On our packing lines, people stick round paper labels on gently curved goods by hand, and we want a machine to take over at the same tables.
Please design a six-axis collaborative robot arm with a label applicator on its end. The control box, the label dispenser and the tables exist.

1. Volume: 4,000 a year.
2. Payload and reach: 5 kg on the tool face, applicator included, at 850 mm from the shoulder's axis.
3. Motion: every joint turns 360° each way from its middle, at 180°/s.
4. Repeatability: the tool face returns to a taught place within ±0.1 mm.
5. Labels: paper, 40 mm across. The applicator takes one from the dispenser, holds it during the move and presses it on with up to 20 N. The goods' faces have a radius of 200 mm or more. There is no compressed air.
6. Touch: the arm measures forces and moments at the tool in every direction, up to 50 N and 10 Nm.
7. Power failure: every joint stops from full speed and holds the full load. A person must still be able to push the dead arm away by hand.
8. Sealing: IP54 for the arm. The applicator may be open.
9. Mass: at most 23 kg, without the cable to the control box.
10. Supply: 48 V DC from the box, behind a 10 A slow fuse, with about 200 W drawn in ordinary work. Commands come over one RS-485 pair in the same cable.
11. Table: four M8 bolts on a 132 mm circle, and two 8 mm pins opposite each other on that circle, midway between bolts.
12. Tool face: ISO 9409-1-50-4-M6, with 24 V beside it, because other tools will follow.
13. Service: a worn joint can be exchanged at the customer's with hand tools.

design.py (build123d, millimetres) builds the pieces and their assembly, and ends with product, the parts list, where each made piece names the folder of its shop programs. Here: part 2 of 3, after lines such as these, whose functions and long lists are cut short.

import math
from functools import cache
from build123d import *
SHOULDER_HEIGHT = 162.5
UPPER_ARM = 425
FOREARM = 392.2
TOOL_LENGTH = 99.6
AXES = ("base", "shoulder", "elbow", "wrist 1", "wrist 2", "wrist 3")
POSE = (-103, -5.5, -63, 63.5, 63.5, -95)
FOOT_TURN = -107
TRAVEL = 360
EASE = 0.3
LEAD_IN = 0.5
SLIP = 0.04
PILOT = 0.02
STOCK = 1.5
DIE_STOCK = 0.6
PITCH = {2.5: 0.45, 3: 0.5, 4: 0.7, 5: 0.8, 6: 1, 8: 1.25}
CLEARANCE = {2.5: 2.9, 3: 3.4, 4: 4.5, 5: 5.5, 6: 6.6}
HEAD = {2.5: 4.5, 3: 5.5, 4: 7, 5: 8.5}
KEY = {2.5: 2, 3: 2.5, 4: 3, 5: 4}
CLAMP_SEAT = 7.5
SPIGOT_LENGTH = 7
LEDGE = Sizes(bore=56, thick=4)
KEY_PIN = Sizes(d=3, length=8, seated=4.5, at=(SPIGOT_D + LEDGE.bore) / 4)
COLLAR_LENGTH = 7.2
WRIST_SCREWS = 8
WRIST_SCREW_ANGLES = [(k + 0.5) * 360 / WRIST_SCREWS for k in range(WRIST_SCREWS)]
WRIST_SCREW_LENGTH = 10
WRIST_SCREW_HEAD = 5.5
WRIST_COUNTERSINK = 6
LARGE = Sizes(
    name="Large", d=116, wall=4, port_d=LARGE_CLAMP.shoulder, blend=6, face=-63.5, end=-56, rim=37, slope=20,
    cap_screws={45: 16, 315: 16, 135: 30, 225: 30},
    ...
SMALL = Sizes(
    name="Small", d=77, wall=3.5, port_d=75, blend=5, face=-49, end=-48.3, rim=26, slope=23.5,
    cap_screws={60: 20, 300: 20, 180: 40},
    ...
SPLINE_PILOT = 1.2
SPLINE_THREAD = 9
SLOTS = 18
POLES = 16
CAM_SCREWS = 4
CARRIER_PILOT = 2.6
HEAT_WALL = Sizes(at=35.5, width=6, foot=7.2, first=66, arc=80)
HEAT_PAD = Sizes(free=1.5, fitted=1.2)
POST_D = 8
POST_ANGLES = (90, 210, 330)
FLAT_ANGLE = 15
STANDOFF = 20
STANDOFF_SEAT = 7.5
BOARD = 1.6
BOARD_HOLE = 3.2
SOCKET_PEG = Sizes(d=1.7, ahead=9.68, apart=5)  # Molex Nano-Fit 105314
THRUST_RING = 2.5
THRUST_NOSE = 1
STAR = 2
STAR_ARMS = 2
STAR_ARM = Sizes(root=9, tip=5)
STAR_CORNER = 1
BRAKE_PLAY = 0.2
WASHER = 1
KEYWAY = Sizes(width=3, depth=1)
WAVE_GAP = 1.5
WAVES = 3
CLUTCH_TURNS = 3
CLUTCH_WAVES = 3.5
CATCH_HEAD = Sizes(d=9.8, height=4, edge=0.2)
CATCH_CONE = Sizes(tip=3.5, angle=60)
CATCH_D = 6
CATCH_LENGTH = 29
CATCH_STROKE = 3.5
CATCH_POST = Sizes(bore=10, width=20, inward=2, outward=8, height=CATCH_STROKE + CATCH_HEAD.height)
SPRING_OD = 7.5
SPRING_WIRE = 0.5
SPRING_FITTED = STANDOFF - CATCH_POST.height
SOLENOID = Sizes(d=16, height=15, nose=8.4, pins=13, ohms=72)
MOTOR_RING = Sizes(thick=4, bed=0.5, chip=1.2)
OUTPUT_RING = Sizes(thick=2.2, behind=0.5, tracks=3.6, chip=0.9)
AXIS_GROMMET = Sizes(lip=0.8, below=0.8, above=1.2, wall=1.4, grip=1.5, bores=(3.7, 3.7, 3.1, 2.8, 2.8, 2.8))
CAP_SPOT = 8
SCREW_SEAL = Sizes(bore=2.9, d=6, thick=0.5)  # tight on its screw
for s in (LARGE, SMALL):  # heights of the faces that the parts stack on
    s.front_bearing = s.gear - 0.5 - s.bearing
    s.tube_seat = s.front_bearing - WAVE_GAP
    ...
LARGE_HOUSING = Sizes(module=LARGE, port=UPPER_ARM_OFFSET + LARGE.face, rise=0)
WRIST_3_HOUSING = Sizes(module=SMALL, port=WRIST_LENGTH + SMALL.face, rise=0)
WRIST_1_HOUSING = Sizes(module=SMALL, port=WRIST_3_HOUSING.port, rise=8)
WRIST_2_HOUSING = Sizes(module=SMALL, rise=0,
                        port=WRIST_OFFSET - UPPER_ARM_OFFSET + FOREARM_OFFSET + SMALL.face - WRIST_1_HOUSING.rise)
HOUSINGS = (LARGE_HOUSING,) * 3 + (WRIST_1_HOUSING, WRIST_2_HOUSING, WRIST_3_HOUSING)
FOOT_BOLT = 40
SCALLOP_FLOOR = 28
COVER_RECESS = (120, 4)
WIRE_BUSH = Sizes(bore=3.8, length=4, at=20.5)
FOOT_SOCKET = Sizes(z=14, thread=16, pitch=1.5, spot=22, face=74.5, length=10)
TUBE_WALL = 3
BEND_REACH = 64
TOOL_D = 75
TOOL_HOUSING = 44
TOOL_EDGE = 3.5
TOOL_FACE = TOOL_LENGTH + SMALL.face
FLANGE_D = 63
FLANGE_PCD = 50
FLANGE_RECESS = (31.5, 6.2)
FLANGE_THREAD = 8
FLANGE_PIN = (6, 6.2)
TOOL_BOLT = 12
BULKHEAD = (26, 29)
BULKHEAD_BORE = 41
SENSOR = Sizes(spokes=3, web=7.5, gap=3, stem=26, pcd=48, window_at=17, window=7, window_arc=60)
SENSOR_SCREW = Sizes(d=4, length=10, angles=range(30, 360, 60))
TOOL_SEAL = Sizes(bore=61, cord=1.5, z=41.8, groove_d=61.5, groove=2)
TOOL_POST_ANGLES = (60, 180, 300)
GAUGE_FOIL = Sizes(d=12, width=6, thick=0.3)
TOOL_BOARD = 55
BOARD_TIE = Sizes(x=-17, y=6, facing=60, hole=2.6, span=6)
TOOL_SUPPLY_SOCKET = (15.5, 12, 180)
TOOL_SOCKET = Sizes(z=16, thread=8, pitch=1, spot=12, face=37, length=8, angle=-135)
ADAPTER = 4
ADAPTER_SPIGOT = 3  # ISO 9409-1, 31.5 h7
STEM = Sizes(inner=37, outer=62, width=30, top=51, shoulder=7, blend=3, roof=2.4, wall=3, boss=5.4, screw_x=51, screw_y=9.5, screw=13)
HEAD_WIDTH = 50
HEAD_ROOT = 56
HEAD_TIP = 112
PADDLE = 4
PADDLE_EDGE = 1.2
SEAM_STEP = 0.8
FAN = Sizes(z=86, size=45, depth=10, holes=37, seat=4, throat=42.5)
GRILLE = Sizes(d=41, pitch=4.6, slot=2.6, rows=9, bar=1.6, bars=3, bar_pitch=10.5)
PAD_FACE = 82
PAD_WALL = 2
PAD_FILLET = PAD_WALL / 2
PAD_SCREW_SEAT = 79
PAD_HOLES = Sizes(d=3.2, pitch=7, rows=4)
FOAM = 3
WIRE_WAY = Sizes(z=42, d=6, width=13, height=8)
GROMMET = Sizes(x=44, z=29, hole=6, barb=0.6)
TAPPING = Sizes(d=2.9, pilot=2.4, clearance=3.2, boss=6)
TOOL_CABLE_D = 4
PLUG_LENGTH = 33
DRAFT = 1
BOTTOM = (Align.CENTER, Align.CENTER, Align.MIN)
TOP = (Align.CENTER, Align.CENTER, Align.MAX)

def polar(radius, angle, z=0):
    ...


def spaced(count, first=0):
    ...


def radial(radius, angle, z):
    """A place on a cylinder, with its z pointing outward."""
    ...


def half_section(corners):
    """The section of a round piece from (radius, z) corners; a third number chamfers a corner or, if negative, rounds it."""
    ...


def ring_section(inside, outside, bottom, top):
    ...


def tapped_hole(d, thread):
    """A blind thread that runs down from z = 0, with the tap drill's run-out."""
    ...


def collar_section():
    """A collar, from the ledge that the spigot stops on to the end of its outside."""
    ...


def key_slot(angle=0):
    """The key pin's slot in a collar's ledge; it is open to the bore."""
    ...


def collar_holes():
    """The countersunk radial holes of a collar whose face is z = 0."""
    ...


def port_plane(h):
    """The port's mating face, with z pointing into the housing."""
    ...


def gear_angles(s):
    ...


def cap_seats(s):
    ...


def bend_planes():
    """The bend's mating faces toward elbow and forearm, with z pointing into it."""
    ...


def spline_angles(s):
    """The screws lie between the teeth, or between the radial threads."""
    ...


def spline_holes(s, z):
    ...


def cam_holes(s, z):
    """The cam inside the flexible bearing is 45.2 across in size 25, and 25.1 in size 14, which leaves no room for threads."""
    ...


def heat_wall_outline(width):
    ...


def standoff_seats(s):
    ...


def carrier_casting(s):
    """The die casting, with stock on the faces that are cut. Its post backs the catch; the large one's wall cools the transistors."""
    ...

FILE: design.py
def carrier_section(s):
    """What the lathe leaves: bearing seat, pilot, and the underside of the ears."""
    bottom, pilot = s.carrier - CARRIER_PILOT, (s.stator_od - PILOT) / 2
    reach = s.post_pcd / 2 + POST_D
    return [(s.bearing_od / 2 - 1, s.board), (s.bearing_od / 2 - 1, s.thrust), (s.bearing_seat / 2, s.thrust),
            (s.bearing_seat / 2, bottom, EASE), (pilot, bottom, EASE), (pilot, s.carrier), (reach, s.carrier), (reach, s.board)]


def bearing_carrier(s):
    with BuildPart() as carrier:
        add(carrier_casting(s))
        revolve(half_section(carrier_section(s)), Axis.Z, mode=Mode.INTERSECT)
        with Locations(*standoff_seats(s)):
            Cylinder(STANDOFF_SEAT / 2, 2 * DIE_STOCK, align=BOTTOM, mode=Mode.SUBTRACT)
            Hole(CLEARANCE[3] / 2)
        with Locations((0, s.catch_y, s.deck)):
            Cylinder(CATCH_POST.bore / 2, CATCH_POST.height, align=BOTTOM, mode=Mode.SUBTRACT)
    return carrier.part


def make_large_bearing_carrier():
    return bearing_carrier(LARGE)


def make_small_bearing_carrier():
    return bearing_carrier(SMALL)


def thrust_ring_section(s):
    bore, nose, flange = (s.journal + BRAKE_PLAY) / 2, s.inner_ring_od / 2, s.bearing_od / 2 - 1.5
    return [(bore, 0), (nose, 0), (nose, THRUST_NOSE), (flange, THRUST_NOSE), (flange, THRUST_RING), (bore, THRUST_RING)]


def thrust_ring(s):
    with BuildPart() as ring:
        revolve(half_section(thrust_ring_section(s)), Axis.Z)
    return ring.part


def make_large_thrust_ring():
    return thrust_ring(LARGE)


def make_small_thrust_ring():
    return thrust_ring(SMALL)


def brake_star(s):
    """The gaps are long enough for the catch to fall right in at full speed."""
    root, tip, wide, narrow = s.star_hub / 2 - 1, s.star_od / 2, STAR_ARM.root / 2, STAR_ARM.tip / 2
    with BuildPart() as star:
        with BuildSketch() as outline:
            Circle(s.star_hub / 2)
            with PolarLocations(0, STAR_ARMS):
                Polygon((root, -wide), (tip, -narrow), (tip, narrow), (root, wide), align=None)
            fillet(outline.vertices(), STAR_CORNER)
            Circle((s.journal + BRAKE_PLAY) / 2, mode=Mode.SUBTRACT)
        extrude(amount=STAR)
    return star.part


def make_large_brake_star():
    return brake_star(LARGE)


def make_small_brake_star():
    return brake_star(SMALL)


def washer_tab(s):
    """How far the tab's tip lies from the axis, and half its width."""
    return s.journal / 2 - KEYWAY.depth + BRAKE_PLAY, (KEYWAY.width - BRAKE_PLAY) / 2


def friction_washer(s):
    """Its tab turns it with the shaft, so that the star slips and the spring and circlip don't."""
    tip, half = washer_tab(s)
    with BuildPart() as washer:
        with BuildSketch():
            Circle(s.washer_od / 2)
            Circle((s.journal + BRAKE_PLAY) / 2, mode=Mode.SUBTRACT)
            with Locations((-tip, 0)):
                Rectangle(2 * KEYWAY.depth, 2 * half, align=(Align.MAX, Align.CENTER))
        extrude(amount=WASHER)
    return washer.part


def make_large_friction_washer():
    return friction_washer(LARGE)


def make_small_friction_washer():
    return friction_washer(SMALL)


def catch_cone(radius):
    """How far behind its tip the armature's cone has that radius."""
    return (radius - CATCH_CONE.tip / 2) / math.tan(math.radians(CATCH_CONE.angle / 2))


def catch_section():
    head, shank = CATCH_HEAD.d / 2, CATCH_D / 2
    return [(0, 0), (head - CATCH_HEAD.edge, 0), (head, CATCH_HEAD.edge), (head, CATCH_HEAD.height - EASE), (head - EASE, CATCH_HEAD.height),
            (shank + 0.2, CATCH_HEAD.height), (shank, CATCH_HEAD.height + 0.2), (shank, CATCH_LENGTH - catch_cone(shank)),
            (CATCH_CONE.tip / 2, CATCH_LENGTH), (0, CATCH_LENGTH)]


def make_brake_catch():
    """The head passes the star's blow straight into the carrier's post; the shank is the solenoid's armature."""
    with BuildPart() as catch:
        revolve(half_section(catch_section()), Axis.Z)
    return catch.part


def make_catch_spring():
    with BuildPart() as spring:
        revolve(half_section(ring_section(SPRING_OD - 2 * SPRING_WIRE, SPRING_OD, 0, SPRING_FITTED)), Axis.Z)
    return spring.part


def peg_holes(socket):
    """For the two pegs of an angled supply socket."""
    x, y, facing = socket
    with BuildSketch() as holes:
        with Locations(Pos(x, y) * Rot(0, 0, facing) * Pos(SOCKET_PEG.ahead, 0)):
            with GridLocations(0, SOCKET_PEG.apart, 1, 2):
                Circle(SOCKET_PEG.d / 2)
    return holes.sketch


def drive_board(s):
    with BuildPart() as board:
        with BuildSketch():
            Circle(s.board_d / 2)
            split(bisect_by=Plane.YZ.rotated((0, 0, FLAT_ANGLE)).offset(s.board_flat), keep=Keep.BOTTOM)
            Circle(s.tube_id / 2, mode=Mode.SUBTRACT)
            with Locations(*[Rot(0, 0, angle) * Pos(s.cap_screw_at + CAP_SPOT / 2, 0) for angle in s.cap_screws]):
                SlotCenterToCenter(CAP_SPOT, CAP_SPOT + 1, mode=Mode.SUBTRACT)
            with Locations(*[polar(s.post_pcd / 2, angle) for angle in POST_ANGLES]):
                Circle(BOARD_HOLE / 2, mode=Mode.SUBTRACT)
            with Locations((0, s.catch_y)):
                Circle(SOLENOID.nose / 2 + 0.1, mode=Mode.SUBTRACT)
            if s is LARGE:
                add(peg_holes(s.axis_socket), mode=Mode.SUBTRACT)
        extrude(amount=BOARD)
    return board.part


def make_large_drive_board():
    return drive_board(LARGE)


def make_small_drive_board():
    return drive_board(SMALL)


# ---------------------------------------------------------------- Tool end

def tool_housing_section():
    back, front = BULKHEAD
    return [*collar_section(), (TOOL_D / 2, COLLAR_LENGTH),
            (TOOL_D / 2, TOOL_HOUSING, -TOOL_EDGE), (FLANGE_D / 2 + 0.5, TOOL_HOUSING, LEAD_IN), (FLANGE_D / 2 + 0.5, front + 4),
            (FLANGE_D / 2, front + 3), (FLANGE_D / 2, front), (BULKHEAD_BORE / 2, front, EASE),
            (BULKHEAD_BORE / 2, back, EASE), (LEDGE.bore / 2, back)]


def sensor_holes(angles):
    return [polar(SENSOR.pcd / 2, angle, BULKHEAD[1]) for angle in angles]


def make_tool_housing():
    with BuildPart() as part:
        revolve(half_section(tool_housing_section()), Axis.Z)
        add(collar_holes(), mode=Mode.SUBTRACT)
        extrude(key_slot(-TOOL_SOCKET.angle), amount=LEDGE.thick, mode=Mode.SUBTRACT)
        for angles, d in ((SENSOR_SCREW.angles, CLEARANCE[SENSOR_SCREW.d]), (TOOL_POST_ANGLES, CLEARANCE[3]), ([0], KEY_PIN.d)):
            with Locations(*sensor_holes(angles)):
                Hole(d / 2)
        with Locations(radial(TOOL_SOCKET.face, 0, TOOL_SOCKET.z)):
            Cylinder(TOOL_SOCKET.spot / 2, 2, align=BOTTOM, mode=Mode.SUBTRACT)
            Cylinder(TOOL_SOCKET.thread / 2, TOOL_SOCKET.face - LEDGE.bore / 2 + 1, align=TOP, mode=Mode.SUBTRACT)
    return part.part


def sensor_flange_section():
    back, outside = BULKHEAD[1], (FLANGE_D - SLIP) / 2
    floor = TOOL_FACE - FLANGE_RECESS[1]
    below, above = TOOL_SEAL.z - TOOL_SEAL.groove / 2, TOOL_SEAL.z + TOOL_SEAL.groove / 2
    return [(0, back), (outside, back, LEAD_IN), (outside, below), (TOOL_SEAL.groove_d / 2, below), (TOOL_SEAL.groove_d / 2, above), (outside, above),
            (outside, TOOL_FACE, LEAD_IN), (FLANGE_RECESS[0] / 2, TOOL_FACE, LEAD_IN), (FLANGE_RECESS[0] / 2, floor), (0, floor)]


def make_sensor_flange():
    """The tool face stands on a stem that three gauged spokes carry. They bear more than the wrists can give: when a brake slips,
    at 41 Nm, the stem's round root has about 140 MPa and the foil 700 microstrain."""
    with BuildPart() as flange:
        revolve(half_section(sensor_flange_section()), Axis.Z)
        with BuildSketch(Plane.XZ):
            with Locations(((SENSOR.stem + FLANGE_D) / 2, BULKHEAD[1] + SENSOR.web + SENSOR.gap / 2)):
                SlotOverall(FLANGE_D, SENSOR.gap)
        revolve(axis=Axis.Z, mode=Mode.SUBTRACT)
        with BuildSketch(Plane.XY.offset(BULKHEAD[1])):
            for angle in spaced(SENSOR.spokes, 60):
                with BuildLine(mode=Mode.PRIVATE) as middle:
                    CenterArc((0, 0), SENSOR.window_at, angle - SENSOR.window_arc / 2, SENSOR.window_arc)
                SlotArc(middle.edge(), SENSOR.window)
        extrude(amount=SENSOR.web + SENSOR.gap / 2, mode=Mode.SUBTRACT)
        for angles, d in ((SENSOR_SCREW.angles, SENSOR_SCREW.d), (TOOL_POST_ANGLES, 3), ([0], KEY_PIN.d)):
            with Locations(*sensor_holes(angles)):
                Cylinder(d / 2, SENSOR.web, align=BOTTOM, mode=Mode.SUBTRACT)
        with Locations(*[polar(FLANGE_PCD / 2, angle, TOOL_FACE) for angle in spaced(4, 45)]):
            add(tapped_hole(6, FLANGE_THREAD), mode=Mode.SUBTRACT)
        with Locations((FLANGE_PCD / 2, 0, TOOL_FACE)):
            Hole(FLANGE_PIN[0] / 2, FLANGE_PIN[1])
    return flange.part


def make_tool_board():
    with BuildPart() as board:
        with BuildSketch():
            Circle(TOOL_BOARD / 2)
            with Locations(Pos(BOARD_TIE.x, BOARD_TIE.y) * Rot(0, 0, BOARD_TIE.facing)):
                with GridLocations(0, BOARD_TIE.span, 1, 2):
                    Circle(BOARD_TIE.hole / 2, mode=Mode.SUBTRACT)
            with Locations(*[polar(SENSOR.pcd / 2, angle) for angle in TOOL_POST_ANGLES]):
                Circle(BOARD_HOLE / 2, mode=Mode.SUBTRACT)
            add(peg_holes(TOOL_SUPPLY_SOCKET), mode=Mode.SUBTRACT)
        extrude(amount=BOARD)
    return board.part


# ---------------------------------------------------------------- Label applicator

def across(x):
    """A plane square to the fan's axis, with its origin on that axis."""
    return Plane((x, 0, FAN.z), x_dir=(0, 1, 0), z_dir=(1, 0, 0))


def make_adapter_plate():
    with BuildPart() as plate:
        with BuildSketch() as outline:
            Circle(FLANGE_D / 2)
            Rectangle(STEM.outer, STEM.width, align=(Align.MIN, Align.CENTER))
            fillet(outline.vertices(), 2)
            with PolarLocations(FLANGE_PCD / 2, 4):
                Circle(CLEARANCE[6] / 2, mode=Mode.SUBTRACT)
            with Locations(polar(FLANGE_PCD / 2, TOOL_SOCKET.angle)):
                Circle(FLANGE_PIN[0] / 2, mode=Mode.SUBTRACT)
            with Locations((STEM.screw_x, STEM.screw_y), (STEM.screw_x, -STEM.screw_y)):
                Circle(TAPPING.clearance / 2, mode=Mode.SUBTRACT)
        extrude(amount=ADAPTER)
        Cylinder((FLANGE_RECESS[0] - PILOT) / 2, ADAPTER_SPIGOT, align=TOP)
        chamfer(plate.edges().sort_by()[0], LEAD_IN)
    return plate.part


def stem_shoulder():
    """The slanted face at the stem's top."""
    return Plane((STEM.inner + STEM.shoulder, 0, STEM.top), z_dir=(-1, 0, 1))


@cache
def stem_room():
    """The hollow of the stem, less its two screw bosses."""
    with BuildPart() as room:
        with BuildSketch(Plane.XY.offset(ADAPTER)):
            with Locations(((STEM.inner + STEM.outer) / 2, 0)):
                RectangleRounded(STEM.outer - STEM.inner - 2 * STEM.wall + 1, STEM.width - 2 * STEM.wall + 0.5, 2)
        extrude(amount=STEM.top - STEM.roof - ADAPTER, taper=DRAFT)
        split(bisect_by=stem_shoulder().offset(-STEM.roof), keep=Keep.BOTTOM)
        with BuildSketch(Plane.XY.offset(ADAPTER)):
            with Locations((STEM.screw_x, STEM.screw_y + 2), (STEM.screw_x, -STEM.screw_y - 2)):
                SlotCenterToCenter(4, STEM.boss, rotation=90)
        extrude(amount=STEM.top, taper=-DRAFT / 2, mode=Mode.SUBTRACT)
        with Locations((STEM.screw_x, STEM.screw_y, ADAPTER), (STEM.screw_x, -STEM.screw_y, ADAPTER)):
            Cone(TAPPING.pilot / 2 + 0.05, TAPPING.pilot / 2 - 0.05, STEM.screw - ADAPTER + 1, align=BOTTOM)
    return room.part


@cache
def arm_skin():
    """Stem and grille plate, on the flange's side of the parting."""
    neck, head, back = STEM.width / 2 - 1, HEAD_WIDTH / 2 - SEAM_STEP, STEM.outer - PADDLE
    with BuildPart() as paddle:
        with BuildSketch(Plane.YZ.offset(STEM.outer), mode=Mode.PRIVATE) as outline:
            side = [(neck, STEM.top - 5), (head, HEAD_ROOT - 1), (head, HEAD_TIP - SEAM_STEP)]
            Polygon(*side, *[(-y, z) for y, z in reversed(side)], align=None)
            fillet(outline.vertices().filter_by_position(Axis.Y, STEM.top, HEAD_TIP), 3)
        extrude(outline.sketch, amount=PADDLE, dir=(-1, 0, 0), taper=2 * DRAFT)
        fillet(paddle.faces().sort_by(Axis.X)[0].edges().filter_by_position(Axis.Z, STEM.top - 4, HEAD_TIP), PADDLE_EDGE)
        with BuildSketch(Plane.XZ):
            with Locations((back - STEM.blend, STEM.top + STEM.blend - EASE)):
                Rectangle(STEM.blend + 1, STEM.blend + 1, align=(Align.MIN, Align.MAX))
                Circle(STEM.blend, mode=Mode.SUBTRACT)
        extrude(amount=neck - 2, both=True)
    with BuildPart() as skin:
        with BuildSketch(Plane.YZ.offset(STEM.outer)) as stem:
            RectangleRounded(STEM.width, 2 * STEM.top, 3)
        extrude(stem.sketch, amount=STEM.outer - STEM.inner, dir=(-1, 0, 0), taper=DRAFT)
        fillet(skin.faces().sort_by(Axis.X)[0].edges(), 2)
        split(bisect_by=Plane.XY.offset(ADAPTER))
        split(bisect_by=stem_shoulder(), keep=Keep.BOTTOM)
        add(paddle.part)
        with BuildSketch(across(back), mode=Mode.PRIVATE) as grille:
            with GridLocations(0, GRILLE.pitch, 1, GRILLE.rows):
                Rectangle(GRILLE.d, GRILLE.slot)
            Circle(GRILLE.d / 2, mode=Mode.INTERSECT)
            with GridLocations(GRILLE.bar_pitch, 0, GRILLE.bars, 1):
                Rectangle(GRILLE.bar, GRILLE.d, mode=Mode.SUBTRACT)
        extrude([slot for slot in grille.sketch.faces() if slot.area > 4], amount=PADDLE, taper=DRAFT, mode=Mode.SUBTRACT)
    return skin.part


@cache
def fan_seat():
    with BuildPart() as seat:
        with Locations(across(STEM.outer)):
            Cone(FAN.size / 2 + 0.1, FAN.size / 2, FAN.seat, align=BOTTOM)
            with GridLocations(FAN.holes, FAN.holes, 2, 2):
                Cone(TAPPING.boss / 2 + 1.2, TAPPING.boss / 2 + 1.1, FAN.seat, align=BOTTOM)
            Cone(FAN.throat / 2 - 0.3, FAN.throat / 2 - 0.2, FAN.seat, align=BOTTOM, mode=Mode.SUBTRACT)
    return seat.part


@cache
def arm_holes():
    """Pilots of the fan's screws, and the way for its leads."""
    with BuildPart() as holes:
        with Locations(across(STEM.outer + FAN.seat)):
            with GridLocations(FAN.holes, FAN.holes, 2, 2):
                Cylinder(TAPPING.pilot / 2, FAN.seat + PADDLE - 1.3, align=TOP)
        with Locations(Plane((STEM.outer, 0, WIRE_WAY.z), z_dir=(1, 0, 0))):
            Cylinder(WIRE_WAY.d / 2, STEM.wall + 1, align=TOP)
    return holes.part


def make_applicator_arm():
    with BuildPart() as arm:
        add(arm_skin())
        add(fan_seat())
        add(stem_room(), mode=Mode.SUBTRACT)
        add(arm_holes(), mode=Mode.SUBTRACT)
        with Locations(Plane((GROMMET.x, 0, GROMMET.z), z_dir=(0, -1, 0))):
            Cylinder(GROMMET.hole / 2, STEM.width, align=BOTTOM, mode=Mode.SUBTRACT)
    return arm.part


def pad_body(wall):
    """The suction box with the tunnel for the fan's leads; with a wall, its inside."""
    with BuildPart() as body:
        with BuildSketch(Plane.YZ.offset(STEM.outer)):
            with Locations((0, (HEAD_ROOT + HEAD_TIP) / 2)):
                RectangleRounded(HEAD_WIDTH - 2 * wall, HEAD_TIP - HEAD_ROOT - 2 * wall, 3 - wall)
        extrude(amount=PAD_FACE - STEM.outer - wall, taper=DRAFT)
        with BuildSketch(Plane.YZ.offset(STEM.outer)):
            with Locations((0, (WIRE_WAY.z + FAN.z) / 2)):
                SlotCenterToCenter(FAN.z - WIRE_WAY.z, WIRE_WAY.width - 2 * wall, rotation=90)
        extrude(amount=WIRE_WAY.height - wall, taper=DRAFT)
        roof = body.faces().filter_by(Plane.YZ).sort_by(Axis.X)[1]
        fillet(roof.edges().sort_by(Axis.Z)[:-1], PAD_FILLET + PAD_WALL - wall)
        end_wall = body.faces().sort_by_distance((PAD_SCREW_SEAT, 0, HEAD_ROOT + wall))[0]
        root = end_wall.edges().filter_by_position(Axis.Y, -WIRE_WAY.width / 2, WIRE_WAY.width / 2).sort_by(Axis.X)[:-1]
        fillet(root, PAD_FILLET + wall)
    return body.part


@cache
def pad_skin():
    with BuildPart() as skin:
        add(pad_body(0))
        with Locations(across(PAD_SCREW_SEAT)):
            with GridLocations(FAN.holes, FAN.holes, 2, 2):
                Cone(TAPPING.boss / 2, TAPPING.boss / 2 + 0.1, PAD_FACE - PAD_SCREW_SEAT, align=BOTTOM, mode=Mode.SUBTRACT)
    return skin.part


@cache
def pad_room():
    fan_top = STEM.outer + FAN.seat + FAN.depth
    with BuildPart() as room:
        add(pad_body(PAD_WALL))
        with BuildSketch(across(fan_top)):
            with GridLocations(FAN.holes + 8, FAN.holes + 8, 2, 2):
                RectangleRounded(17, 17, 4.5)
        extrude(amount=PAD_FACE - fan_top, taper=-DRAFT, mode=Mode.SUBTRACT)
        fillet(room.faces().sort_by(Axis.X)[-1].edges(), PAD_FILLET)
        with Locations(across(fan_top)):
            with GridLocations(FAN.holes, FAN.holes, 2, 2):
                Cylinder(TAPPING.clearance / 2, PAD_SCREW_SEAT - fan_top, align=BOTTOM)
            with GridLocations(PAD_HOLES.pitch, PAD_HOLES.pitch, PAD_HOLES.rows, PAD_HOLES.rows):
                Cylinder(PAD_HOLES.d / 2, PAD_FACE - fan_top, align=BOTTOM)
    return room.part


def make_label_pad():
    with BuildPart() as pad:
        add(pad_skin())
        add(pad_room(), mode=Mode.SUBTRACT)
    return pad.part


def make_pad_foam():
    with BuildPart() as foam:
        with BuildSketch():
            with Locations((0, (HEAD_ROOT + HEAD_TIP) / 2 - FAN.z)):
                RectangleRounded(HEAD_WIDTH - 1, HEAD_TIP - HEAD_ROOT - 1, 2.5)
            with GridLocations(PAD_HOLES.pitch, PAD_HOLES.pitch, PAD_HOLES.rows, PAD_HOLES.rows):
                Circle(PAD_HOLES.d / 2, mode=Mode.SUBTRACT)
            with GridLocations(FAN.holes, FAN.holes, 2, 2):
                Circle(TAPPING.boss / 2, mode=Mode.SUBTRACT)
        extrude(amount=FOAM)
    return foam.part


# ---------------------------------------------------------------- Bought parts

def round_part(corners):
    with BuildPart() as part:
        revolve(half_section(corners), Axis.Z)
    return part.part


def screw(d, length, head, key):
    """A screw under the head's (radius, z) corners, with a socket for that key."""
    top = head[-1][1]
    with BuildPart() as part:
        revolve(half_section([(0, -length), (d / 2, -length, 0.12 * d), *head, (0, top)]), Axis.Z)
        with BuildSketch(Plane.XY.offset(top)):
            RegularPolygon(key / 2, 6, major_radius=False)
        extrude(amount=-0.6 * key, mode=Mode.SUBTRACT)
    return part.part


def make_cap_screw(d, length):
    return screw(d, length, [(d / 2, 0), (HEAD[d] / 2, 0), (HEAD[d] / 2, d, 0.1 * d)], KEY[d])


def make_button_screw(d, length):
    head, height, key = {3: (5.7, 1.65, 2), 8: (14, 4.4, 5)}[d]
    return screw(d, length, [(d / 2, 0), (head / 2, 0), (head / 2, 0.3 * height), (0.38 * head, 0.7 * height), (0.23 * head, height)], key)


def make_wrist_screw():
    sink = (WRIST_COUNTERSINK - WRIST_SCREW_HEAD) / 2
    return screw(3, WRIST_SCREW_LENGTH, [(3 / 2, (3 - WRIST_COUNTERSINK) / 2 + sink), (WRIST_SCREW_HEAD / 2, 0)], 2.4)


def make_tapping_screw(length):
    with BuildPart() as part:
        revolve(half_section([(0, -length), (0.3, -length), (TAPPING.d / 2, 2.3 - length), (TAPPING.d / 2, 0),
                              (2.75, 0), (2.75, 2.4, -1.1), (0, 2.4)]), Axis.Z)
        with BuildSketch(Plane.XY.offset(1)):
            Rectangle(3, 0.6)
            Rectangle(0.6, 3)
        extrude(amount=2, mode=Mode.SUBTRACT)
    return part.part


def make_tool_bolt():
    with BuildPart() as bolt:
        with BuildSketch():
            RegularPolygon(5, 6, major_radius=False)
        extrude(amount=4)
        revolve(half_section([(0, 0), (5.8, 0, 0.6), (5.8, 4, 0.7), (0, 4)]), Axis.Z, mode=Mode.INTERSECT)
        revolve(half_section([(0, -TOOL_BOLT), (3, -TOOL_BOLT, 0.6), (3, 0), (0, 0)]), Axis.Z)
    return bolt.part


def make_tool_washer():
    return round_part(ring_section(6.4, 12, 0, 1.6))


def make_screw_seal():
    return round_part(ring_section(SCREW_SEAL.bore, SCREW_SEAL.d, 0, SCREW_SEAL.thick))


def make_dowel_pin(pin):
    r = (pin.d + 0.01) / 2  # m6
    return round_part([(0, 0), (r, 0, pin.d / 10), (r, pin.length, pin.d / 10), (0, pin.length)])


def make_standoff(length, stud):
    with BuildPart() as post:
        with BuildSketch():
            RegularPolygon(5.5 / 2, 6, major_radius=False)
        extrude(amount=length)
        revolve(half_section([(0, -stud), (3 / 2, -stud, EASE), (3 / 2, 0), (0, 0)]), Axis.Z)
        with Locations((0, 0, length)):
            Hole(3 / 2, min(length - 0.8, 7))
    return post.part


def ball_track(s, play):
    """The deep groove that the balls run in; they are drawn as a bead on the inner ring."""
    r, middle, ball = s.inner_ring_od / 2 + play, s.bearing / 2, s.bearing / 4
    return [(r, middle - ball), (r + ball, middle, -ball / 2), (r, middle + ball)]


def make_ball_bearing_inner(s):
    return round_part([(s.journal / 2, 0, EASE), (s.inner_ring_od / 2, 0), *ball_track(s, 0), (s.inner_ring_od / 2, s.bearing),
                       (s.journal / 2, s.bearing, EASE)])


def make_ball_bearing_outer(s):
    bore = s.inner_ring_od / 2 + 0.05
    return round_part([(bore, 0), (s.bearing_od / 2, 0, EASE), (s.bearing_od / 2, s.bearing, EASE), (bore, s.bearing), *ball_track(s, 0.05)[::-1]])


def raceway(s, play):
    """The vee that the crossed rollers run in."""
    r, middle, roller = s.roller_pcd / 2 + play, s.ring + s.roller - s.outer_ring / 2, s.outer_ring / 6
    return [(r, middle - roller), (r + roller, middle), (r, middle + roller)]


def make_roller_bearing_inner(s):
    """Its ground recess centres the circular spline."""
    top, skirt, recess = s.ring + s.roller - 1, s.ring - SPLINE_PILOT, s.spline_od / 2
    with BuildPart() as ring:
        revolve(half_section([(s.roller_id / 2, s.ring), (recess, s.ring), (recess, skirt), (s.roller_pcd / 2, skirt, EASE), *raceway(s, 0),
                              (s.roller_pcd / 2, top), (s.roller_id / 2, top, LEAD_IN)]), Axis.Z)
        with Locations(*spline_holes(s, s.ring)):
            add(tapped_hole(s.screw, SPLINE_THREAD), rotation=(180, 0, 0), mode=Mode.SUBTRACT)
    return ring.part


def make_roller_bearing_outer(s):
    top, bore = s.ring + s.roller, s.roller_pcd / 2 + 0.05
    with BuildPart() as ring:
        revolve(half_section([(bore, top - s.outer_ring), (s.roller_od / 2, top - s.outer_ring, EASE),
                              (s.roller_od / 2, top, EASE), (bore, top), *raceway(s, 0.05)[::-1]]), Axis.Z)
        with Locations(*[polar(s.gear_pcd / 2, angle, top) for angle in gear_angles(s)]):
            Hole(CLEARANCE[s.screw] / 2)
    return ring.part


def make_circular_spline(s):
    with BuildPart() as ring:
        revolve(half_section([(s.flex_d / 2 + 0.1, s.gear), (s.spline_od / 2, s.gear, 0.4), (s.spline_od / 2, s.ring, 0.2),
                              (s.flex_d / 2 + 0.1, s.ring)]), Axis.Z)
        with Locations(*spline_holes(s, s.ring)):
            Hole(CLEARANCE[s.screw] / 2)
    return ring.part


def make_flexspline(s):
    """Hat type: the brim is held, so the circular spline turns once for 101 turns of the motor."""
    bore, barrel, brim = s.generator_d / 2 + 0.05, s.flex_d / 2, s.gear_pcd / 2 - s.screw - 0.5
    with BuildPart() as hat:
        revolve(half_section([(bore, s.gear + 0.5), (barrel, s.gear + 0.5), (barrel, s.web - 0.6, -1), (brim, s.web - 0.6),
                              (brim, s.web - s.brim), (s.roller_od / 2, s.web - s.brim), (s.roller_od / 2, s.web, LEAD_IN),
                              (bore, s.web, -1.5)]), Axis.Z)
        with Locations(*[polar(s.gear_pcd / 2, angle, s.web) for angle in gear_angles(s)]):
            Hole(CLEARANCE[s.screw] / 2)
    return hat.part


def make_wave_generator(s):
    race = s.generator_d * 0.44
    with BuildPart() as cam:
        revolve(half_section([(s.rotor_seat / 2, s.gear + 0.5), (s.generator_d / 2, s.gear + 0.5, EASE),
                              (s.generator_d / 2, s.cam_top, EASE), (race + 1, s.cam_top), (race + 1, s.cam_top - 1),
                              (race - 1, s.cam_top - 1), (race - 1, s.cam_top), (s.rotor_seat / 2, s.cam_top, 0.4)]), Axis.Z)
        if s is LARGE:
            with Locations(*cam_holes(s, s.cam_top)):
                Hole(s.cam_screw / 2)
    return cam.part

def make_stator(s):
    bore, top, copper = s.rotor_od / 2 + 0.5, s.stator + s.stack, s.stator_od / 2 - STOCK - 0.7
    iron = (s.stator_od + s.stator_shrink) / 2
    with BuildPart() as stator:
        revolve(half_section([(bore, s.stator), (bore + 1.5, s.stator), (bore + 1.5, s.stator - s.winding, -1.5),
                              (copper, s.stator - s.winding, -1.5), (copper, s.stator), (iron, s.stator, EASE),
                              (iron, top), (copper, top), (copper, top + s.winding, -0.5),
                              (bore + 1.5, top + s.winding, -1.5), (bore + 1.5, top), (bore, top)]), Axis.Z)
        with BuildSketch(Plane.XY.offset(s.stator)):
            with PolarLocations(bore, SLOTS):
                Rectangle(2, 1.2)
        extrude(amount=s.stack, mode=Mode.SUBTRACT)
    return stator.part


def make_rotor(s):
    with BuildPart() as rotor:
        revolve(half_section([(s.rotor_seat / 2, s.stator, EASE), *ring_section(s.rotor_seat, s.rotor_od, s.stator, s.stator + s.stack)[1:]]), Axis.Z)
        with BuildSketch(Plane.XY.offset(s.stator)):
            with PolarLocations(s.rotor_od / 2, POLES):
                Rectangle(4, 1)
        extrude(amount=s.stack, mode=Mode.SUBTRACT)
    return rotor.part


def make_lip_seal(shaft, bore, width):
    lip, case = shaft / 2 - 0.15, bore / 2 + 0.1
    return round_part([(lip + 1, 0), (case, 0), (case, width, EASE), (case - 1.2, width), (case - 1.2, 1),
                       (lip + 1.8, 1), (lip + 1.2, width - 0.3), (lip + 0.4, width - 0.3), (lip, width - 1)])


def make_wave_spring(w):
    """Drawn 0.2 higher on each side than the gap that it is pressed into."""
    middle = (WAVE_GAP - w.sheet) / 2
    heights = {angle: middle + (middle + 0.2) * math.sin(math.radians(WAVES * angle)) for angle in spaced(8 * WAVES)}
    with BuildPart() as spring:
        with BuildLine(mode=Mode.PRIVATE) as rims:
            for d in (w.bore, w.d):
                Spline(*[polar(d / 2, angle, z) for angle, z in heights.items()], periodic=True)
        extrude(Face.make_surface_from_curves(*rims.edges()), amount=w.sheet, dir=(0, 0, 1))
    return spring.part


def make_clutch_spring(w):
    """Flat wire, coiled crest to crest; drawn 0.2 higher on each side than the gap that it is pressed into."""
    rise, halves = (w.fitted + 0.4) / CLUTCH_TURNS, round(2 * CLUTCH_WAVES)
    crests = [k // halves * rise + k % 2 * (rise - w.sheet - 0.03) for k in range(halves * CLUTCH_TURNS)]
    heights = [a + (b - a) * share for a, b in zip(crests, crests[1:]) for share in (0, 0.25, 0.75)] + crests[-1:]
    with BuildPart() as spring:
        with BuildLine(mode=Mode.PRIVATE) as rims:
            for d in (w.bore, w.d):
                Spline(*[polar(d / 2, 120 * k / halves, z - 0.2) for k, z in enumerate(heights)])
        extrude(Face.make_surface_from_curves(*rims.edges()), amount=w.sheet, dir=(0, 0, 1))
    return spring.part


def make_circlip(s):
    with BuildPart() as clip:
        with BuildSketch():
            Circle(s.journal / 2 + 2.6)
            with Locations((s.journal / 2 + 1.8, 2.6), (s.journal / 2 + 1.8, -2.6)):
                Circle(2.2)
                Circle(0.9, mode=Mode.SUBTRACT)
            Circle(s.clip_groove / 2, mode=Mode.SUBTRACT)
            Rectangle(s.journal, 1.2, align=(Align.MIN, Align.CENTER), mode=Mode.SUBTRACT)
        extrude(amount=s.clip)
    return clip.part


def make_motor_encoder_ring(s):
    return round_part(ring_section(s.motor_ring.bore, s.motor_ring.d, s.motor_code - MOTOR_RING.thick, s.motor_code))


def make_output_encoder_ring(s):
    inside, *others = ring_section(s.tube_bearing.journal + SLIP, s.output_ring.d, s.code - OUTPUT_RING.thick, s.code)
    return round_part([(*inside, EASE), *others])


def make_solenoid():
    """It stands on the board; its nose passes through and seats the spring. A brass face 0.1 thick on the pole keeps the catch from sticking."""
    bore, nose, can = CATCH_D / 2 + 0.2, SOLENOID.nose / 2, SOLENOID.d / 2
    pole = CATCH_STROKE + CATCH_LENGTH - STANDOFF - BOARD
    return round_part([(bore, -BOARD), (nose, -BOARD), (nose, 0), (can, 0), (can, SOLENOID.height, 1), (0, SOLENOID.height), (0, pole),
                       (CATCH_CONE.tip / 2 + 0.1, pole), (bore, pole - catch_cone(bore - 0.1))])


def make_heat_pad():
    with BuildPart() as pad:
        extrude(heat_wall_outline(HEAT_WALL.width), amount=HEAT_PAD.free, dir=(0, 0, 1))
    return pad.part


def make_axis_grommet(s, wires):
    """A hollow boot in the board's hole. Only its tip grips the wires, so that they twist all the way from under the cap."""
    g, top = AXIS_GROMMET, BOARD + s.boot
    bore, waist, lip = wires / 2, s.tube_id / 2 + 0.1, s.tube_id / 2 + g.lip
    return round_part([(waist - g.wall, -g.below), (waist - EASE, -g.below), (lip, 0), (waist, 0), (waist, BOARD), (lip, BOARD),
                       (lip, BOARD + g.above), (waist, BOARD + g.above), (bore + g.wall + EASE, top), (bore, top, -0.5), (bore, top - g.grip),
                       (bore + 0.8, top - g.grip - 0.8), (waist - g.wall, BOARD + g.above)])


def make_strain_gauges():
    """On each spoke, one bridge reads bending and one shear."""
    with BuildPart() as foil:
        with BuildSketch():
            with PolarLocations(0, SENSOR.spokes):
                Rectangle(SENSOR.window_at + 2, GAUGE_FOIL.width, align=(Align.MIN, Align.CENTER))
            Circle(GAUGE_FOIL.d / 2)
        extrude(amount=-GAUGE_FOIL.thick)
    return foil.part


def make_tool_seal():
    with BuildPart() as ring:
        Torus((TOOL_SEAL.bore + TOOL_SEAL.cord) / 2, TOOL_SEAL.cord / 2)
    return ring.part


def make_socket(socket, flats, nose, pins):
    """A round panel socket that screws into a wall; z = 0 is the wall."""
    with BuildPart() as part:
        Cylinder(socket.thread / 2, socket.length, align=TOP)
        with BuildSketch():
            RegularPolygon(flats / 2, 6, major_radius=False)
        extrude(amount=2)
        Cylinder(socket.thread / 2, nose, align=BOTTOM)
        with Locations((0, 0, nose)):
            with PolarLocations(socket.thread / 4, pins):
                Hole(socket.thread / 18, nose - 2)
    return part.part


def make_plug_nut():
    with BuildPart() as nut:
        revolve(half_section([(TOOL_SOCKET.thread / 2, 2.5), (5, 2.5, 0.4), (5, 10, 0.4), (3, 10), (3, 7), (TOOL_SOCKET.thread / 2, 7)]), Axis.Z)
        with Locations((0, 0, 6)):
            with PolarLocations(5.1, 16):
                Cylinder(0.4, 8, mode=Mode.SUBTRACT)
    return nut.part


def make_tool_plug():
    return round_part([(0, 7), (3, 7), (3, 10), (4.2, 10), (4.2, 21, -6), (2.9, PLUG_LENGTH), (0, PLUG_LENGTH)])


def make_grommet():
    bore, waist, lip = TOOL_CABLE_D / 2 - 0.1, GROMMET.hole / 2 + 0.1, GROMMET.hole / 2 + 1.2
    return round_part([(bore, -STEM.wall - 1.5), (waist - LEAD_IN, -STEM.wall - 1.5), (GROMMET.hole / 2 + GROMMET.barb, -STEM.wall),
                       (waist, -STEM.wall), (waist, 0), (lip, 0), (lip, 1.2, -0.8), (bore, 1.2)])


def make_wire_bush():
    return round_part(ring_section(WIRE_BUSH.bore, FOOT_SOCKET.thread + 1.2, -WIRE_BUSH.length / 2, WIRE_BUSH.length / 2))


def make_wire_clip(c):
    """Its adhesive pad follows the bore of its tube."""
    with BuildPart() as clip:
        with BuildSketch():
            with Locations((0, c.at + c.bore / 2 + 0.5)):
                Rectangle(c.width, c.width, align=(Align.CENTER, Align.MIN))
            Circle(c.tube / 2 - TUBE_WALL, mode=Mode.INTERSECT)
            with Locations((0, c.at)):
                Circle(c.bore / 2 + c.wall)
                Circle(c.bore / 2, mode=Mode.SUBTRACT)
                Rectangle(0.4 * c.bore, c.bore, align=(Align.CENTER, Align.MAX), mode=Mode.SUBTRACT)
        extrude(amount=c.width / 2, both=True)
    return clip.part


def make_fan():
    """It draws air in through the pad, and blows it out through the grille."""
    with BuildPart() as fan:
        with BuildSketch():
            RectangleRounded(FAN.size, FAN.size, 4)
            Circle(FAN.throat / 2, mode=Mode.SUBTRACT)
            with GridLocations(FAN.holes, FAN.holes, 2, 2):
                Circle(CLEARANCE[3] / 2, mode=Mode.SUBTRACT)
            Circle(FAN.throat / 4)
        extrude(amount=FAN.depth)
        with PolarLocations(FAN.throat * 0.38, 4, 45):
            Box(FAN.throat / 3, 2, 1.5, align=BOTTOM)
        with Locations((0, 0, FAN.depth / 2 + 0.8)):
            with PolarLocations(FAN.throat * 0.34, 7):
                Box(FAN.throat / 4, 10, 0.8, rotation=(35, 0, 0))
    return fan.part


# ---------------------------------------------------------------- Where the links stand

def beyond_port(frame, h):
    """The frame of what is fixed to a housing's port, with z pointing out of it."""
    return frame * Location(port_plane(h)) * Rot(180, 0, 0)


def on_port(face, h):
    """The frame of a housing whose port sits on a face; the face's z points away from that housing."""
    return face * beyond_port(Location(), h).inverse()


FOOT = Pos(0, 0, FOOT_BOLT - SCALLOP_FLOOR) * Rot(0, 0, FOOT_TURN)  # on the table top, which the bolts go into
BASE_OUT = FOOT * Pos(0, 0, SHOULDER_HEIGHT)
BASE = BASE_OUT * Rot(0, 0, POSE[0])
SHOULDER_OUT = beyond_port(BASE, LARGE_HOUSING) * Pos(0, 0, -LARGE.face)
SHOULDER = SHOULDER_OUT * Rot(0, 0, POSE[1])
ELBOW = SHOULDER * Pos(UPPER_ARM, 0, 0) * Rot(0, 0, 180)
ELBOW_OUT = ELBOW * Rot(0, 0, 180 + POSE[2])
FOREARM_ROOT = ELBOW_OUT * Location(bend_planes()[1]) * Rot(180, 0, 0)
FOREARM_TIP = FOREARM_ROOT * Pos(0, 0, FOREARM - BEND_REACH - WRIST_1_HOUSING.port) * Rot(0, 180, 0)
WRIST_1 = on_port(FOREARM_TIP, WRIST_1_HOUSING)
WRIST_1_OUT = WRIST_1 * Rot(0, 0, POSE[3])
WRIST_2 = on_port(WRIST_1_OUT * Pos(0, 0, SMALL.face), WRIST_2_HOUSING)
WRIST_2_OUT = WRIST_2 * Rot(0, 0, POSE[4])
WRIST_3 = on_port(WRIST_2_OUT * Pos(0, 0, SMALL.face), WRIST_3_HOUSING)
WRIST_3_OUT = WRIST_3 * Rot(0, 0, POSE[5])
TOOL = WRIST_3_OUT * Pos(0, 0, -TOOL_LENGTH) * Rot(180, 0, 0)
TOOL_END = TOOL * Pos(0, 0, -TOOL_FACE) * Rot(0, 0, TOOL_SOCKET.angle)
TOOL_PLUG = TOOL_END * radial(TOOL_SOCKET.face, 0, TOOL_SOCKET.z)
TOOL_DECK = TOOL_END * Pos(0, 0, BULKHEAD[0]) * Rot(180, 0, 0)
FOOT_PLUG = FOOT * radial(FOOT_SOCKET.face, 180, FOOT_SOCKET.z)
COVER_PLACE = FOOT * Pos(0, 0, COVER_RECESS[1])
GROMMET_PLACE = TOOL * Pos(GROMMET.x, 0.3 - STEM.width / 2, GROMMET.z) * Rot(90, 0, 0)

CASES = (BASE, SHOULDER, ELBOW, WRIST_1, WRIST_2, WRIST_3)
OUTPUTS = (BASE_OUT, SHOULDER_OUT, ELBOW_OUT, WRIST_1_OUT, WRIST_2_OUT, WRIST_3_OUT)
TUBE_ENDS = [beyond_port(case, LARGE_HOUSING) for case in (SHOULDER, ELBOW)]
CLIP_PLACES = [frame * Rot(0, 0, turn) for frame, turn in zip(TUBE_ENDS, (0, 180))]
FOREARM_CLIP_PLACES = [frame * Rot(0, 0, turn) for frame, turn in ((FOREARM_ROOT, -90), (FOREARM_TIP, 90))]
CAPS = [case * Pos(0, 0, h.rise) for case, h in zip(CASES, HOUSINGS)]
LARGE_CLAMPS = [BASE_OUT * Pos(0, 0, LARGE.face), SHOULDER_OUT * Pos(0, 0, LARGE.face), *TUBE_ENDS, ELBOW_OUT * Pos(0, 0, LARGE.face)]
COLLARS = [*(case * Location(port_plane(h)) for case, h in zip(CASES[3:], HOUSINGS[3:])), TOOL_END]
KEY_PINS = [*(face * Pos(KEY_PIN.at, 0, -SPIGOT_LENGTH) for face in (FOREARM_TIP, *(out * Pos(0, 0, SMALL.face) for out in OUTPUTS[3:]))),
            TOOL_END * Pos(SENSOR.pcd / 2, 0, BULKHEAD[1])]


def of_size(s, frames):
    return [frame for frame, h in zip(frames, HOUSINGS) if h.module is s]


def fitted(piece, frames, *places):
    """Copies of a piece at these places in each frame."""
    return [frame * place * piece for frame in frames for place in places or [Location()]]


def in_joints(piece, places):
    """Copies of a piece that all six joints share; places gives them for a module."""
    return [frame * place * piece for frame, h in zip(CASES, HOUSINGS) for place in places(h.module)]


def circle(pcd, angles, z):
    return [Rot(0, 0, angle) * Pos(pcd / 2, 0, z) * Rot(0, 0, 30) for angle in angles]


def spline_screws(s):
    return [place * Rot(180, 0, 0) for place in circle(s.spline_pcd, spline_angles(s), s.screw_seat)]


def gear_screws(s):
    return [place * Rot(180, 0, 0) for place in circle(s.gear_pcd, gear_angles(s), s.ring + s.roller - s.outer_ring)]


def cam_screws(s):
    return circle(s.cam_pcd, spaced(CAM_SCREWS), s.cam_top + s.collar)


def cap_screws(s):
    return [Pos(x, y, z + SCREW_SEAL.thick) for x, y, z in cap_seats(s)]


def clamp_screws(c):
    return [Rot(0, 0, turn) * Pos(c.screws / 2, CLAMP_SEAT, 0) * Rot(-90, 0, 0) for turn in (0, 180)]


def point(frame, *local):
    return [round(v, 4) for v in (frame * Pos(*local)).position]


def way(frame, *local):
    return [round(v, 7) for v in (frame * Pos(*local)).position - frame.position]


# ---------------------------------------------------------------- The copies of a joint, by name

SHARED = ("Brake catch", "Catch spring", "Brake solenoid", "Board standoff", "Board screw")
HOUSING_NAMES = ("Large housing-1", "Large housing-2", "Large housing-3", "Wrist 1 housing-1", "Wrist 2 housing-1", "Wrist 3 housing-1")
ELBOW_OWN = ("wave spring", "axis grommet")
LINKS = ("foot", "shoulder link", "upper arm", "forearm", "wrist 1 link", "wrist 2 link", "tool end")


def numbered(piece, count, index=0):
    return [f"{piece}-{index * count + n + 1}" for n in range(count)]


def some(k, piece, count):
    """The copies of a piece in joint k."""
    if AXES[k] == "elbow" and piece in ELBOW_OWN:
        return numbered(f"Elbow {piece}", count)
    return numbered(piece, count, k) if piece in SHARED else numbered(f"{HOUSINGS[k].module.name} {piece}", count, k % 3)


def one(k, piece):
    return HOUSING_NAMES[k] if piece == "housing" else some(k, piece, 1)[0]


def each(k, *pieces):
    return [one(k, piece) for piece in pieces]


def cap_screw_names(k):
    return some(k, "short cap screw", 2) + some(k, "long cap screw", len(HOUSINGS[k].module.cap_screws) - 2)


def screw_seal_names(k):
    counts = [len(h.module.cap_screws) for h in HOUSINGS[:k + 1]]
    return numbered("Screw seal", sum(counts))[-counts[k]:]


def clutch_washers(k):
    return some(k, "friction washer", len(HOUSINGS[k].module.washers))


def cam_screw_names(k):
    return some(k, "cam screw", CAM_SCREWS) if HOUSINGS[k].module is LARGE else []


def heat_pads(k):
    return each(k, "heat pad") if HOUSINGS[k].module is LARGE else []


def case_link(k):
    """At base and shoulder the housing turns; further out the output does."""
    return LINKS[k + 1 if k < 2 else k]


def output_link(k):
    return LINKS[k if k < 2 else k + 1]


# Clamped connections: frame, halves, flat ring, the two lips, link
CLAMPED = [(frame, numbered(f"{size} clamp half", 2, index), f"{size} flat ring-{index + 1}", lips, link) for frame, size, index, lips, link in (
    (LARGE_CLAMPS[0], "Large", 0, ("Foot-1", one(0, "output flange")), LINKS[0]),
    (LARGE_CLAMPS[1], "Large", 1, (one(0, "housing"), one(1, "output flange")), LINKS[1]),
    (LARGE_CLAMPS[2], "Large", 2, (one(1, "housing"), "Upper tube end-1"), LINKS[2]),
    (LARGE_CLAMPS[3], "Large", 3, ("Upper tube end-2", one(2, "housing")), LINKS[2]),
    (LARGE_CLAMPS[4], "Large", 4, (one(2, "output flange"), "Elbow bend-1"), LINKS[3]),
    (FOREARM_ROOT, "Forearm", 0, ("Elbow bend-1", "Forearm elbow end-1"), LINKS[3]))]


def bodies():
    found = {link: [] for link in LINKS}
    found["foot"] += ["Foot-1", "Foot gasket-1", "Foot cover-1", "Foot socket-1", "Wire bush-1", *numbered("Cover screw", 4), *numbered("Foot bolt", 4)]
    found["upper arm"] += ["Upper tube-1", *numbered("Upper tube end", 2), *numbered("Wire clip", 2)]
    found["forearm"] += ["Elbow bend-1", "Forearm elbow end-1", "Forearm tube-1", "Forearm wrist end-1", *numbered("Forearm clip", 2)]
    found["tool end"] += [
        "Tool housing-1", "Sensor flange-1", "Strain gauges-1", "Tool seal-1", "Tool board-1", "Tool socket-1", "Plug nut-1", "Tool plug-1",
        "Adapter plate-1", "Dowel pin-1", "Applicator arm-1", "Label pad-1", "Pad foam-1", "Fan-1", "Grommet-1", "Key pin-5",
        *numbered("Sensor screw", 6), *numbered("Tool standoff", 3), *numbered("Tool board screw", 3), *numbered("Tool bolt", 4),
        *numbered("Tool washer", 4), *numbered("Stem screw", 2), *numbered("Pad screw", 4)]
    for n, (_, halves, band, _, link) in enumerate(CLAMPED):
        found[link] += [*halves, band, *numbered("Clamp screw", 2, n)]
    for n, link in enumerate(LINKS[3:]):
        found[link] += [f"Wrist flat ring-{n + 1}", f"Key pin-{n + 1}", *numbered("Wrist screw", WRIST_SCREWS, n)]
    for k, (axis, h) in enumerate(zip(AXES, HOUSINGS)):
        found[case_link(k)] += [
            *each(k, "housing", "stator", "input seal", "output seal", "wear ring", "roller bearing outer", "flexspline", "bearing carrier",
                  "rear bearing outer", "drive board", "Brake solenoid", "Catch spring", "axis grommet", "gasket", "cap"),
            *some(k, "gear screw", h.module.gear_screws), *some(k, "Board standoff", 3), *some(k, "Board screw", 3), *cap_screw_names(k),
            *screw_seal_names(k), *heat_pads(k)]
        found[output_link(k)] += [
            *each(k, "output flange", "circular spline", "roller bearing inner", "front bearing outer", "bearing spring", "cable tube",
                  "tube bearing inner", "output encoder ring"), *some(k, "spline screw", h.module.spline_screws)]
        found[f"{axis} rotor"] = [
            *each(k, "motor shaft", "rotor", "wave generator", "front bearing inner", "rear bearing inner", "thrust ring",
                  "wave spring", "circlip", "encoder hub", "tube bearing outer", "motor encoder ring"),
            *clutch_washers(k), *cam_screw_names(k)]
        found[f"{axis} star"] = each(k, "brake star")
        found[f"{axis} catch"] = each(k, "Brake catch")
    return found


def joins():
    found = [["Upper tube-1", end, "weld"] for end in numbered("Upper tube end", 2)]  # TIG, dressed flush before anodising
    found += [["Forearm tube-1", end, "weld"] for end in ("Forearm elbow end-1", "Forearm wrist end-1")]
    found += [[clip, "Upper tube-1", "glue"] for clip in numbered("Wire clip", 2)]
    found += [[clip, "Forearm tube-1", "glue"] for clip in numbered("Forearm clip", 2)]
    keyed = ("Forearm wrist end-1", *numbered("Small output flange", 3), "Sensor flange-1")
    found += [[pin, piece, "press"] for pin, piece in zip(numbered("Key pin", len(keyed)), keyed)]
    found += [["Strain gauges-1", "Sensor flange-1", "glue"], ["Pad foam-1", "Label pad-1", "glue"], ["Foot gasket-1", "Foot-1", "glue"],
              ["Grommet-1", "Applicator arm-1", "snap"], ["Wire bush-1", "Foot-1", "press"],
              ["Dowel pin-1", "Sensor flange-1", "press"]]  # a transition fit, H7/m6
    found += [[half, lip, "clamp"] for _, halves, _, lips, _ in CLAMPED for half in halves for lip in lips]
    for k in range(len(AXES)):
        found += [[*each(k, *pair), "press"] for pair in (
            ("stator", "housing"),  # not pressed but shrunk in at 150 C, and still tight at 80 C
            ("input seal", "housing"), ("output seal", "housing"), ("wear ring", "housing"),
            ("rotor", "motor shaft"), ("front bearing inner", "motor shaft"), ("rear bearing inner", "motor shaft"),
            ("encoder hub", "motor shaft"), ("tube bearing inner", "cable tube"))]
        if HOUSINGS[k].module is SMALL:
            found += [[*each(k, "wave generator", "motor shaft"), "press"]]  # with retaining compound, like the encoder hub of this shaft
        found += [[*pair, "press"] for pair in zip(screw_seal_names(k), cap_screw_names(k))]
        found += [[*each(k, *pair), "glue"] for pair in (
            ("cable tube", "output flange"),  # retaining compound, against a shoulder
            ("motor encoder ring", "encoder hub"), ("output encoder ring", "cable tube"),  # epoxy, under the setting gauge
            ("gasket", "cap"))]
        found += [[pad, one(k, "bearing carrier"), "glue"] for pad in heat_pads(k)]  # by its adhesive side
        found += [[*each(k, "Brake solenoid", "drive board"), "solder"], [*each(k, "axis grommet", "drive board"), "snap"]]
    return found


def joints():
    """The ranges are the controller's; it also keeps the folded arm from meeting itself, from about 155 degrees at the elbow.

    Without power a catch falls between the arms of its star. At full speed a gap lasts 7.9 ms at a wrist and 8.6 ms at a large joint;
    the catch needs 4.6 ms from the top of an arm to its full 2 mm, even upward. The star runs dry, and slips at about 210 Nm of base
    and shoulder, 115 Nm of the elbow and 33 Nm of a wrist; each joint is passed within a quarter of that.
    In an ordinary stop the motor lays an arm against the catch, and to release it, first turns it off again. The coil then lifts
    with 4 N (2.4 N hot) against the spring's 1.3 N, and holds with 3.6 N against 1.95 N.
    """
    found = []
    for k, (axis, case, h, angle) in enumerate(zip(AXES, CASES, HOUSINGS, POSE)):
        s, along = h.module, way(case, 0, 0, 1)
        found += [
            {"name": axis, "type": "hinge", "on": LINKS[k], "moves": LINKS[k + 1], "at": point(case, 0, 0, h.rise), "axis": along,
             "range": [-TRAVEL - angle, TRAVEL - angle]},
            {"name": f"{axis} rotor", "type": "hinge", "on": case_link(k), "moves": f"{axis} rotor", "at": point(case, 0, 0, s.stator), "axis": along},
            {"name": f"{axis} clutch", "type": "hinge", "on": f"{axis} rotor", "moves": f"{axis} star", "at": point(case, 0, 0, s.star),
             "axis": along, "holds_by": [clutch_washers(k)[0], one(k, "brake star")]},
            {"name": f"{axis} catch", "type": "slide", "on": case_link(k), "moves": f"{axis} catch",
             "at": point(case, 0, s.catch_y, s.deck), "axis": along,
             "range": [-CATCH_STROKE, 0]}]  # drawn released: the live solenoid holds it on its upper stop
    return found


# ---------------------------------------------------------------- Order of assembly

def put(copies, frame, side, travel):
    """A step that brings copies in along a frame's z, from that side."""
    return {"put": copies, "from": way(frame, 0, 0, side), "travel": travel}


def module_steps(k):
    axis, case, s = AXES[k], CASES[k], HOUSINGS[k].module
    pins = [put([f"Key pin-{k - 1}"], case, -1, 15)] if s is SMALL else []
    screws = [put(cam_screw_names(k), case, 1, 100)] if s is LARGE else []
    washer, *backing = [put([copy], case, 1, 130) for copy in clutch_washers(k)]

    def above(*pieces):
        return put(each(k, *pieces), case, 1, 130)

    def below(*pieces):
        return put(each(k, *pieces), case, -1, 130)

    return {"group": f"{axis} module", "steps": [
        {"put": each(k, "housing")}, above("stator"), below("input seal"),
        below("flexspline", "roller bearing outer", "roller bearing inner", "circular spline"),
        put(some(k, "gear screw", s.gear_screws), case, -1, 70), below("output seal"), below("wear ring"),
        {"group": f"{axis} shaft", "steps": [
            {"put": each(k, "motor shaft")}, below("wave generator"), *screws, below("front bearing inner", "front bearing outer")]},
        put([f"@{axis} shaft"], case, -1, 130),  # turned slowly, the wave generator enters the flexspline's open end
        above("rotor"),  # the shaft's front end stands on the press's anvil until the encoder hub is on, so no force passes the balls
        {"group": f"{axis} carrier", "steps": [{"put": each(k, "bearing carrier")}, below("rear bearing inner", "rear bearing outer")]},
        put([f"@{axis} carrier"], case, 1, 70), put(some(k, "Board standoff", 3), case, 1, 70),
        above("thrust ring"), above("brake star"), washer, above("wave spring"), *backing,
        *[above(piece) for piece in ("circlip", "Brake catch", "Catch spring", "encoder hub")],
        {"group": f"{axis} flange", "steps": [{"put": each(k, "output flange")}, *pins, above("cable tube"), above("bearing spring")]},
        put([f"@{axis} flange"], case, -1, 130), put(some(k, "spline screw", s.spline_screws), case, -1, 40),
        above("tube bearing inner", "tube bearing outer"), above("motor encoder ring"), above("output encoder ring"),
        *[put([pad], case, 1, 50) for pad in heat_pads(k)],
        {"group": f"{axis} board", "steps": [{"put": each(k, "drive board")}, above("Brake solenoid")]},
        put([f"@{axis} board"], case, 1, 50), put(some(k, "Board screw", 3), case, 1, 40)]}


def clamp_steps(n):
    frame, halves, band, _, _ = CLAMPED[n]
    sideways = frame * Rot(-90, 0, 0)
    return [*[put([copy], sideways, side, 80) for copy, side in zip(halves + numbered("Clamp screw", 2, n), (1, -1, 1, -1))],
            {"put": [band], "in_place": "threaded"}]  # parked on the link before, then stretched over the clamp


def collar_steps(n):
    screws = numbered("Wrist screw", WRIST_SCREWS, n)
    return [*[put([copy], COLLARS[n] * radial(0, angle, 0), 1, 16) for copy, angle in zip(screws, WRIST_SCREW_ANGLES)],
            {"put": [f"Wrist flat ring-{n + 1}"], "in_place": "threaded"}]  # stretched over the screws


def cap_steps(k):
    """The gasket is stuck into its cap, and each washer pushed onto its screw, at the bench."""
    case, screws = CASES[k], [f"{AXES[k]} cap screw {n + 1}" for n in range(len(cap_screw_names(k)))]
    return [put(each(k, "axis grommet"), case, 1, 45),  # with the joint in the middle of its range, and the wires hanging straight
            {"group": f"{AXES[k]} cap", "steps": [{"put": each(k, "cap")}, put(each(k, "gasket"), case, -1, 60)]},
            *[{"group": name, "steps": [{"put": [copy]}, put([seal], case, -1, 45)]}
              for name, copy, seal in zip(screws, cap_screw_names(k), screw_seal_names(k))],
            put([f"@{AXES[k]} cap"], case, 1, 45), *[put([f"@{name}"], case, 1, 45) for name in screws]]


def clip_steps(piece, frames):
    return [{"put": [clip], "path": [way(frame, 0, -10, 0), way(frame, 0, 0, -90)]} for clip, frame in zip(numbered(piece, 2), frames)]


def order():
    fan = TOOL * Location(across(0))
    return [
        {"put": ["Foot-1"]}, put(["Foot socket-1"], FOOT_PLUG, 1, 30), put(["Wire bush-1"], FOOT_PLUG, -1, 15),
        module_steps(0), put(["@base module"], BASE, 1, 40), *clamp_steps(0),
        put(["Foot gasket-1"], FOOT, -1, 20), put(["Foot cover-1"], FOOT, -1, 20), put(numbered("Cover screw", 4), FOOT, -1, 20),
        *[{"put": [bolt], "path": [[0, 0, 45], way(FOOT, *polar(60, angle))]} for bolt, angle in zip(numbered("Foot bolt", 4), spaced(4, 45))],
        module_steps(1), put(["@shoulder module"], SHOULDER, 1, 40), *clamp_steps(1),
        {"group": "upper tube", "steps": [{"put": ["Upper tube-1"]},
                                          *[put([end], frame, -1, 20) for end, frame in zip(numbered("Upper tube end", 2), TUBE_ENDS)],
                                          *clip_steps("Wire clip", CLIP_PLACES)]},
        put(["@upper tube"], TUBE_ENDS[0], 1, 40), *clamp_steps(2),
        module_steps(2), put(["@elbow module"], TUBE_ENDS[1], -1, 40), *clamp_steps(3),
        put(["Elbow bend-1"], ELBOW, -1, 40), *clamp_steps(4),
        {"group": "forearm tube", "steps": [{"put": ["Forearm tube-1"]}, put(["Forearm elbow end-1"], FOREARM_ROOT, -1, 20),
                                            put(["Forearm wrist end-1"], FOREARM_TIP, -1, 20), put(["Key pin-1"], FOREARM_TIP, -1, 15),
                                            *clip_steps("Forearm clip", FOREARM_CLIP_PLACES)]},
        put(["@forearm tube"], FOREARM_ROOT, 1, 40), *clamp_steps(5),
        *[step for n, k in enumerate((3, 4, 5)) for step in (module_steps(k), put([f"@{AXES[k]} module"], COLLARS[n], 1, 40), *collar_steps(n))],
        {"group": "tool flange", "steps": [
            {"put": ["Sensor flange-1"]}, put(["Strain gauges-1"], TOOL_END, -1, 10), put(["Tool seal-1"], TOOL_END, 1, 20),
            put(["Key pin-5"], TOOL_END, -1, 15), put(["Tool housing-1"], TOOL_END, -1, 30),
            put(numbered("Sensor screw", 6) + numbered("Tool standoff", 3), TOOL_END, -1, 45), put(["Tool board-1"], TOOL_END, -1, 40),
            put(numbered("Tool board screw", 3), TOOL_END, -1, 40), put(["Tool socket-1"], TOOL_PLUG, 1, 20)]},
        put(["@tool flange"], TOOL_END, 1, 40), *collar_steps(3),
        *[step for k in range(len(AXES)) for step in cap_steps(k)],
        put(["Dowel pin-1"], TOOL, 1, 20),
        {"group": "applicator", "steps": [
            {"put": ["Applicator arm-1"]}, put(["Grommet-1"], GROMMET_PLACE, 1, 15), put(["Fan-1"], fan, 1, 20), put(["Label pad-1"], fan, 1, 30),
            put(numbered("Pad screw", 4), fan, 1, 30), put(["Pad foam-1"], fan, 1, 10), put(["Adapter plate-1"], TOOL, -1, 10),
            put(numbered("Stem screw", 2), TOOL, -1, 15)]},
        put(["@applicator"], TOOL, 1, 30), put(numbered("Tool washer", 4), TOOL, 1, 20), put(numbered("Tool bolt", 4), TOOL, 1, 20),
        put(["Plug nut-1", "Tool plug-1"], TOOL_PLUG, 1, 20)]


# ---------------------------------------------------------------- List of pieces
#
# Machine screws and standoffs that clamp metal or boards go in with thread locker, which also seals the gear screws' holes.
# The caps' screws go in dry, to spare the PC-ABS; the squeezed gaskets keep them tight.
# Flange sealant lies under each flexspline's brim and on both faces of each circular spline.
#   gear and spline screws  12.9   M4 4 Nm, M3 1.7 Nm        cam screws    12.9   1 Nm
#   clamp screws            10.9   7 Nm                      wrist screws  10.9   0.9 Nm
#   foot bolts              10.9   20 Nm                     tool bolts    A2-70  6 Nm
#   sensor screws           12.9   3 Nm                      cap screws    A2-70  0.15 Nm, on sealing washers

ALLOY, CAST, STRONG = "aluminium 6061-T6", "aluminium A356", "aluminium 7075-T6"  # the castings are heat treated to T6
BRIGHT, GREY, BLUE, TOOL_GREY = "aluminium", "#74726e paint", "#9cc3d6 plastic", "#8b8c8a plastic"


def made(name, material, finish, **more):
    return {name: {"folder": name.lower().replace(" ", "_"), "material": material, "finish": finish, **more}}


def bought(names, what, finish, material, *grams, **more):
    """A bought part, or the parts of one bought unit."""
    return {name: {"bought": what, "finish": finish, "material": material, "grams": mass, **more} for name, mass in zip(names, grams)}


def thread(d, start, end, male=False, pitch=None):
    return {"male": male, "d": d, "pitch": pitch or PITCH[d], "from": list(start), "to": list(end)}


def standoff(name, length, stud, grams):
    return bought([name], f"hexagon standoff M3x{length}, male-female, stud {stud}", "nickel", "brass", grams, threads=[
        thread(3, (0, 0, 0), (0, 0, -stud), True), thread(3, (0, 0, length), (0, 0, max(0.8, length - 7)))])


def wave_spring(name, w, grams):
    return bought([name], f"wave spring washer {w.bore}x{w.d}x{w.sheet}, {w.free} high, {w.newtons} N at {WAVE_GAP}", "blackened steel",
                  "spring steel", grams, flexible=True)
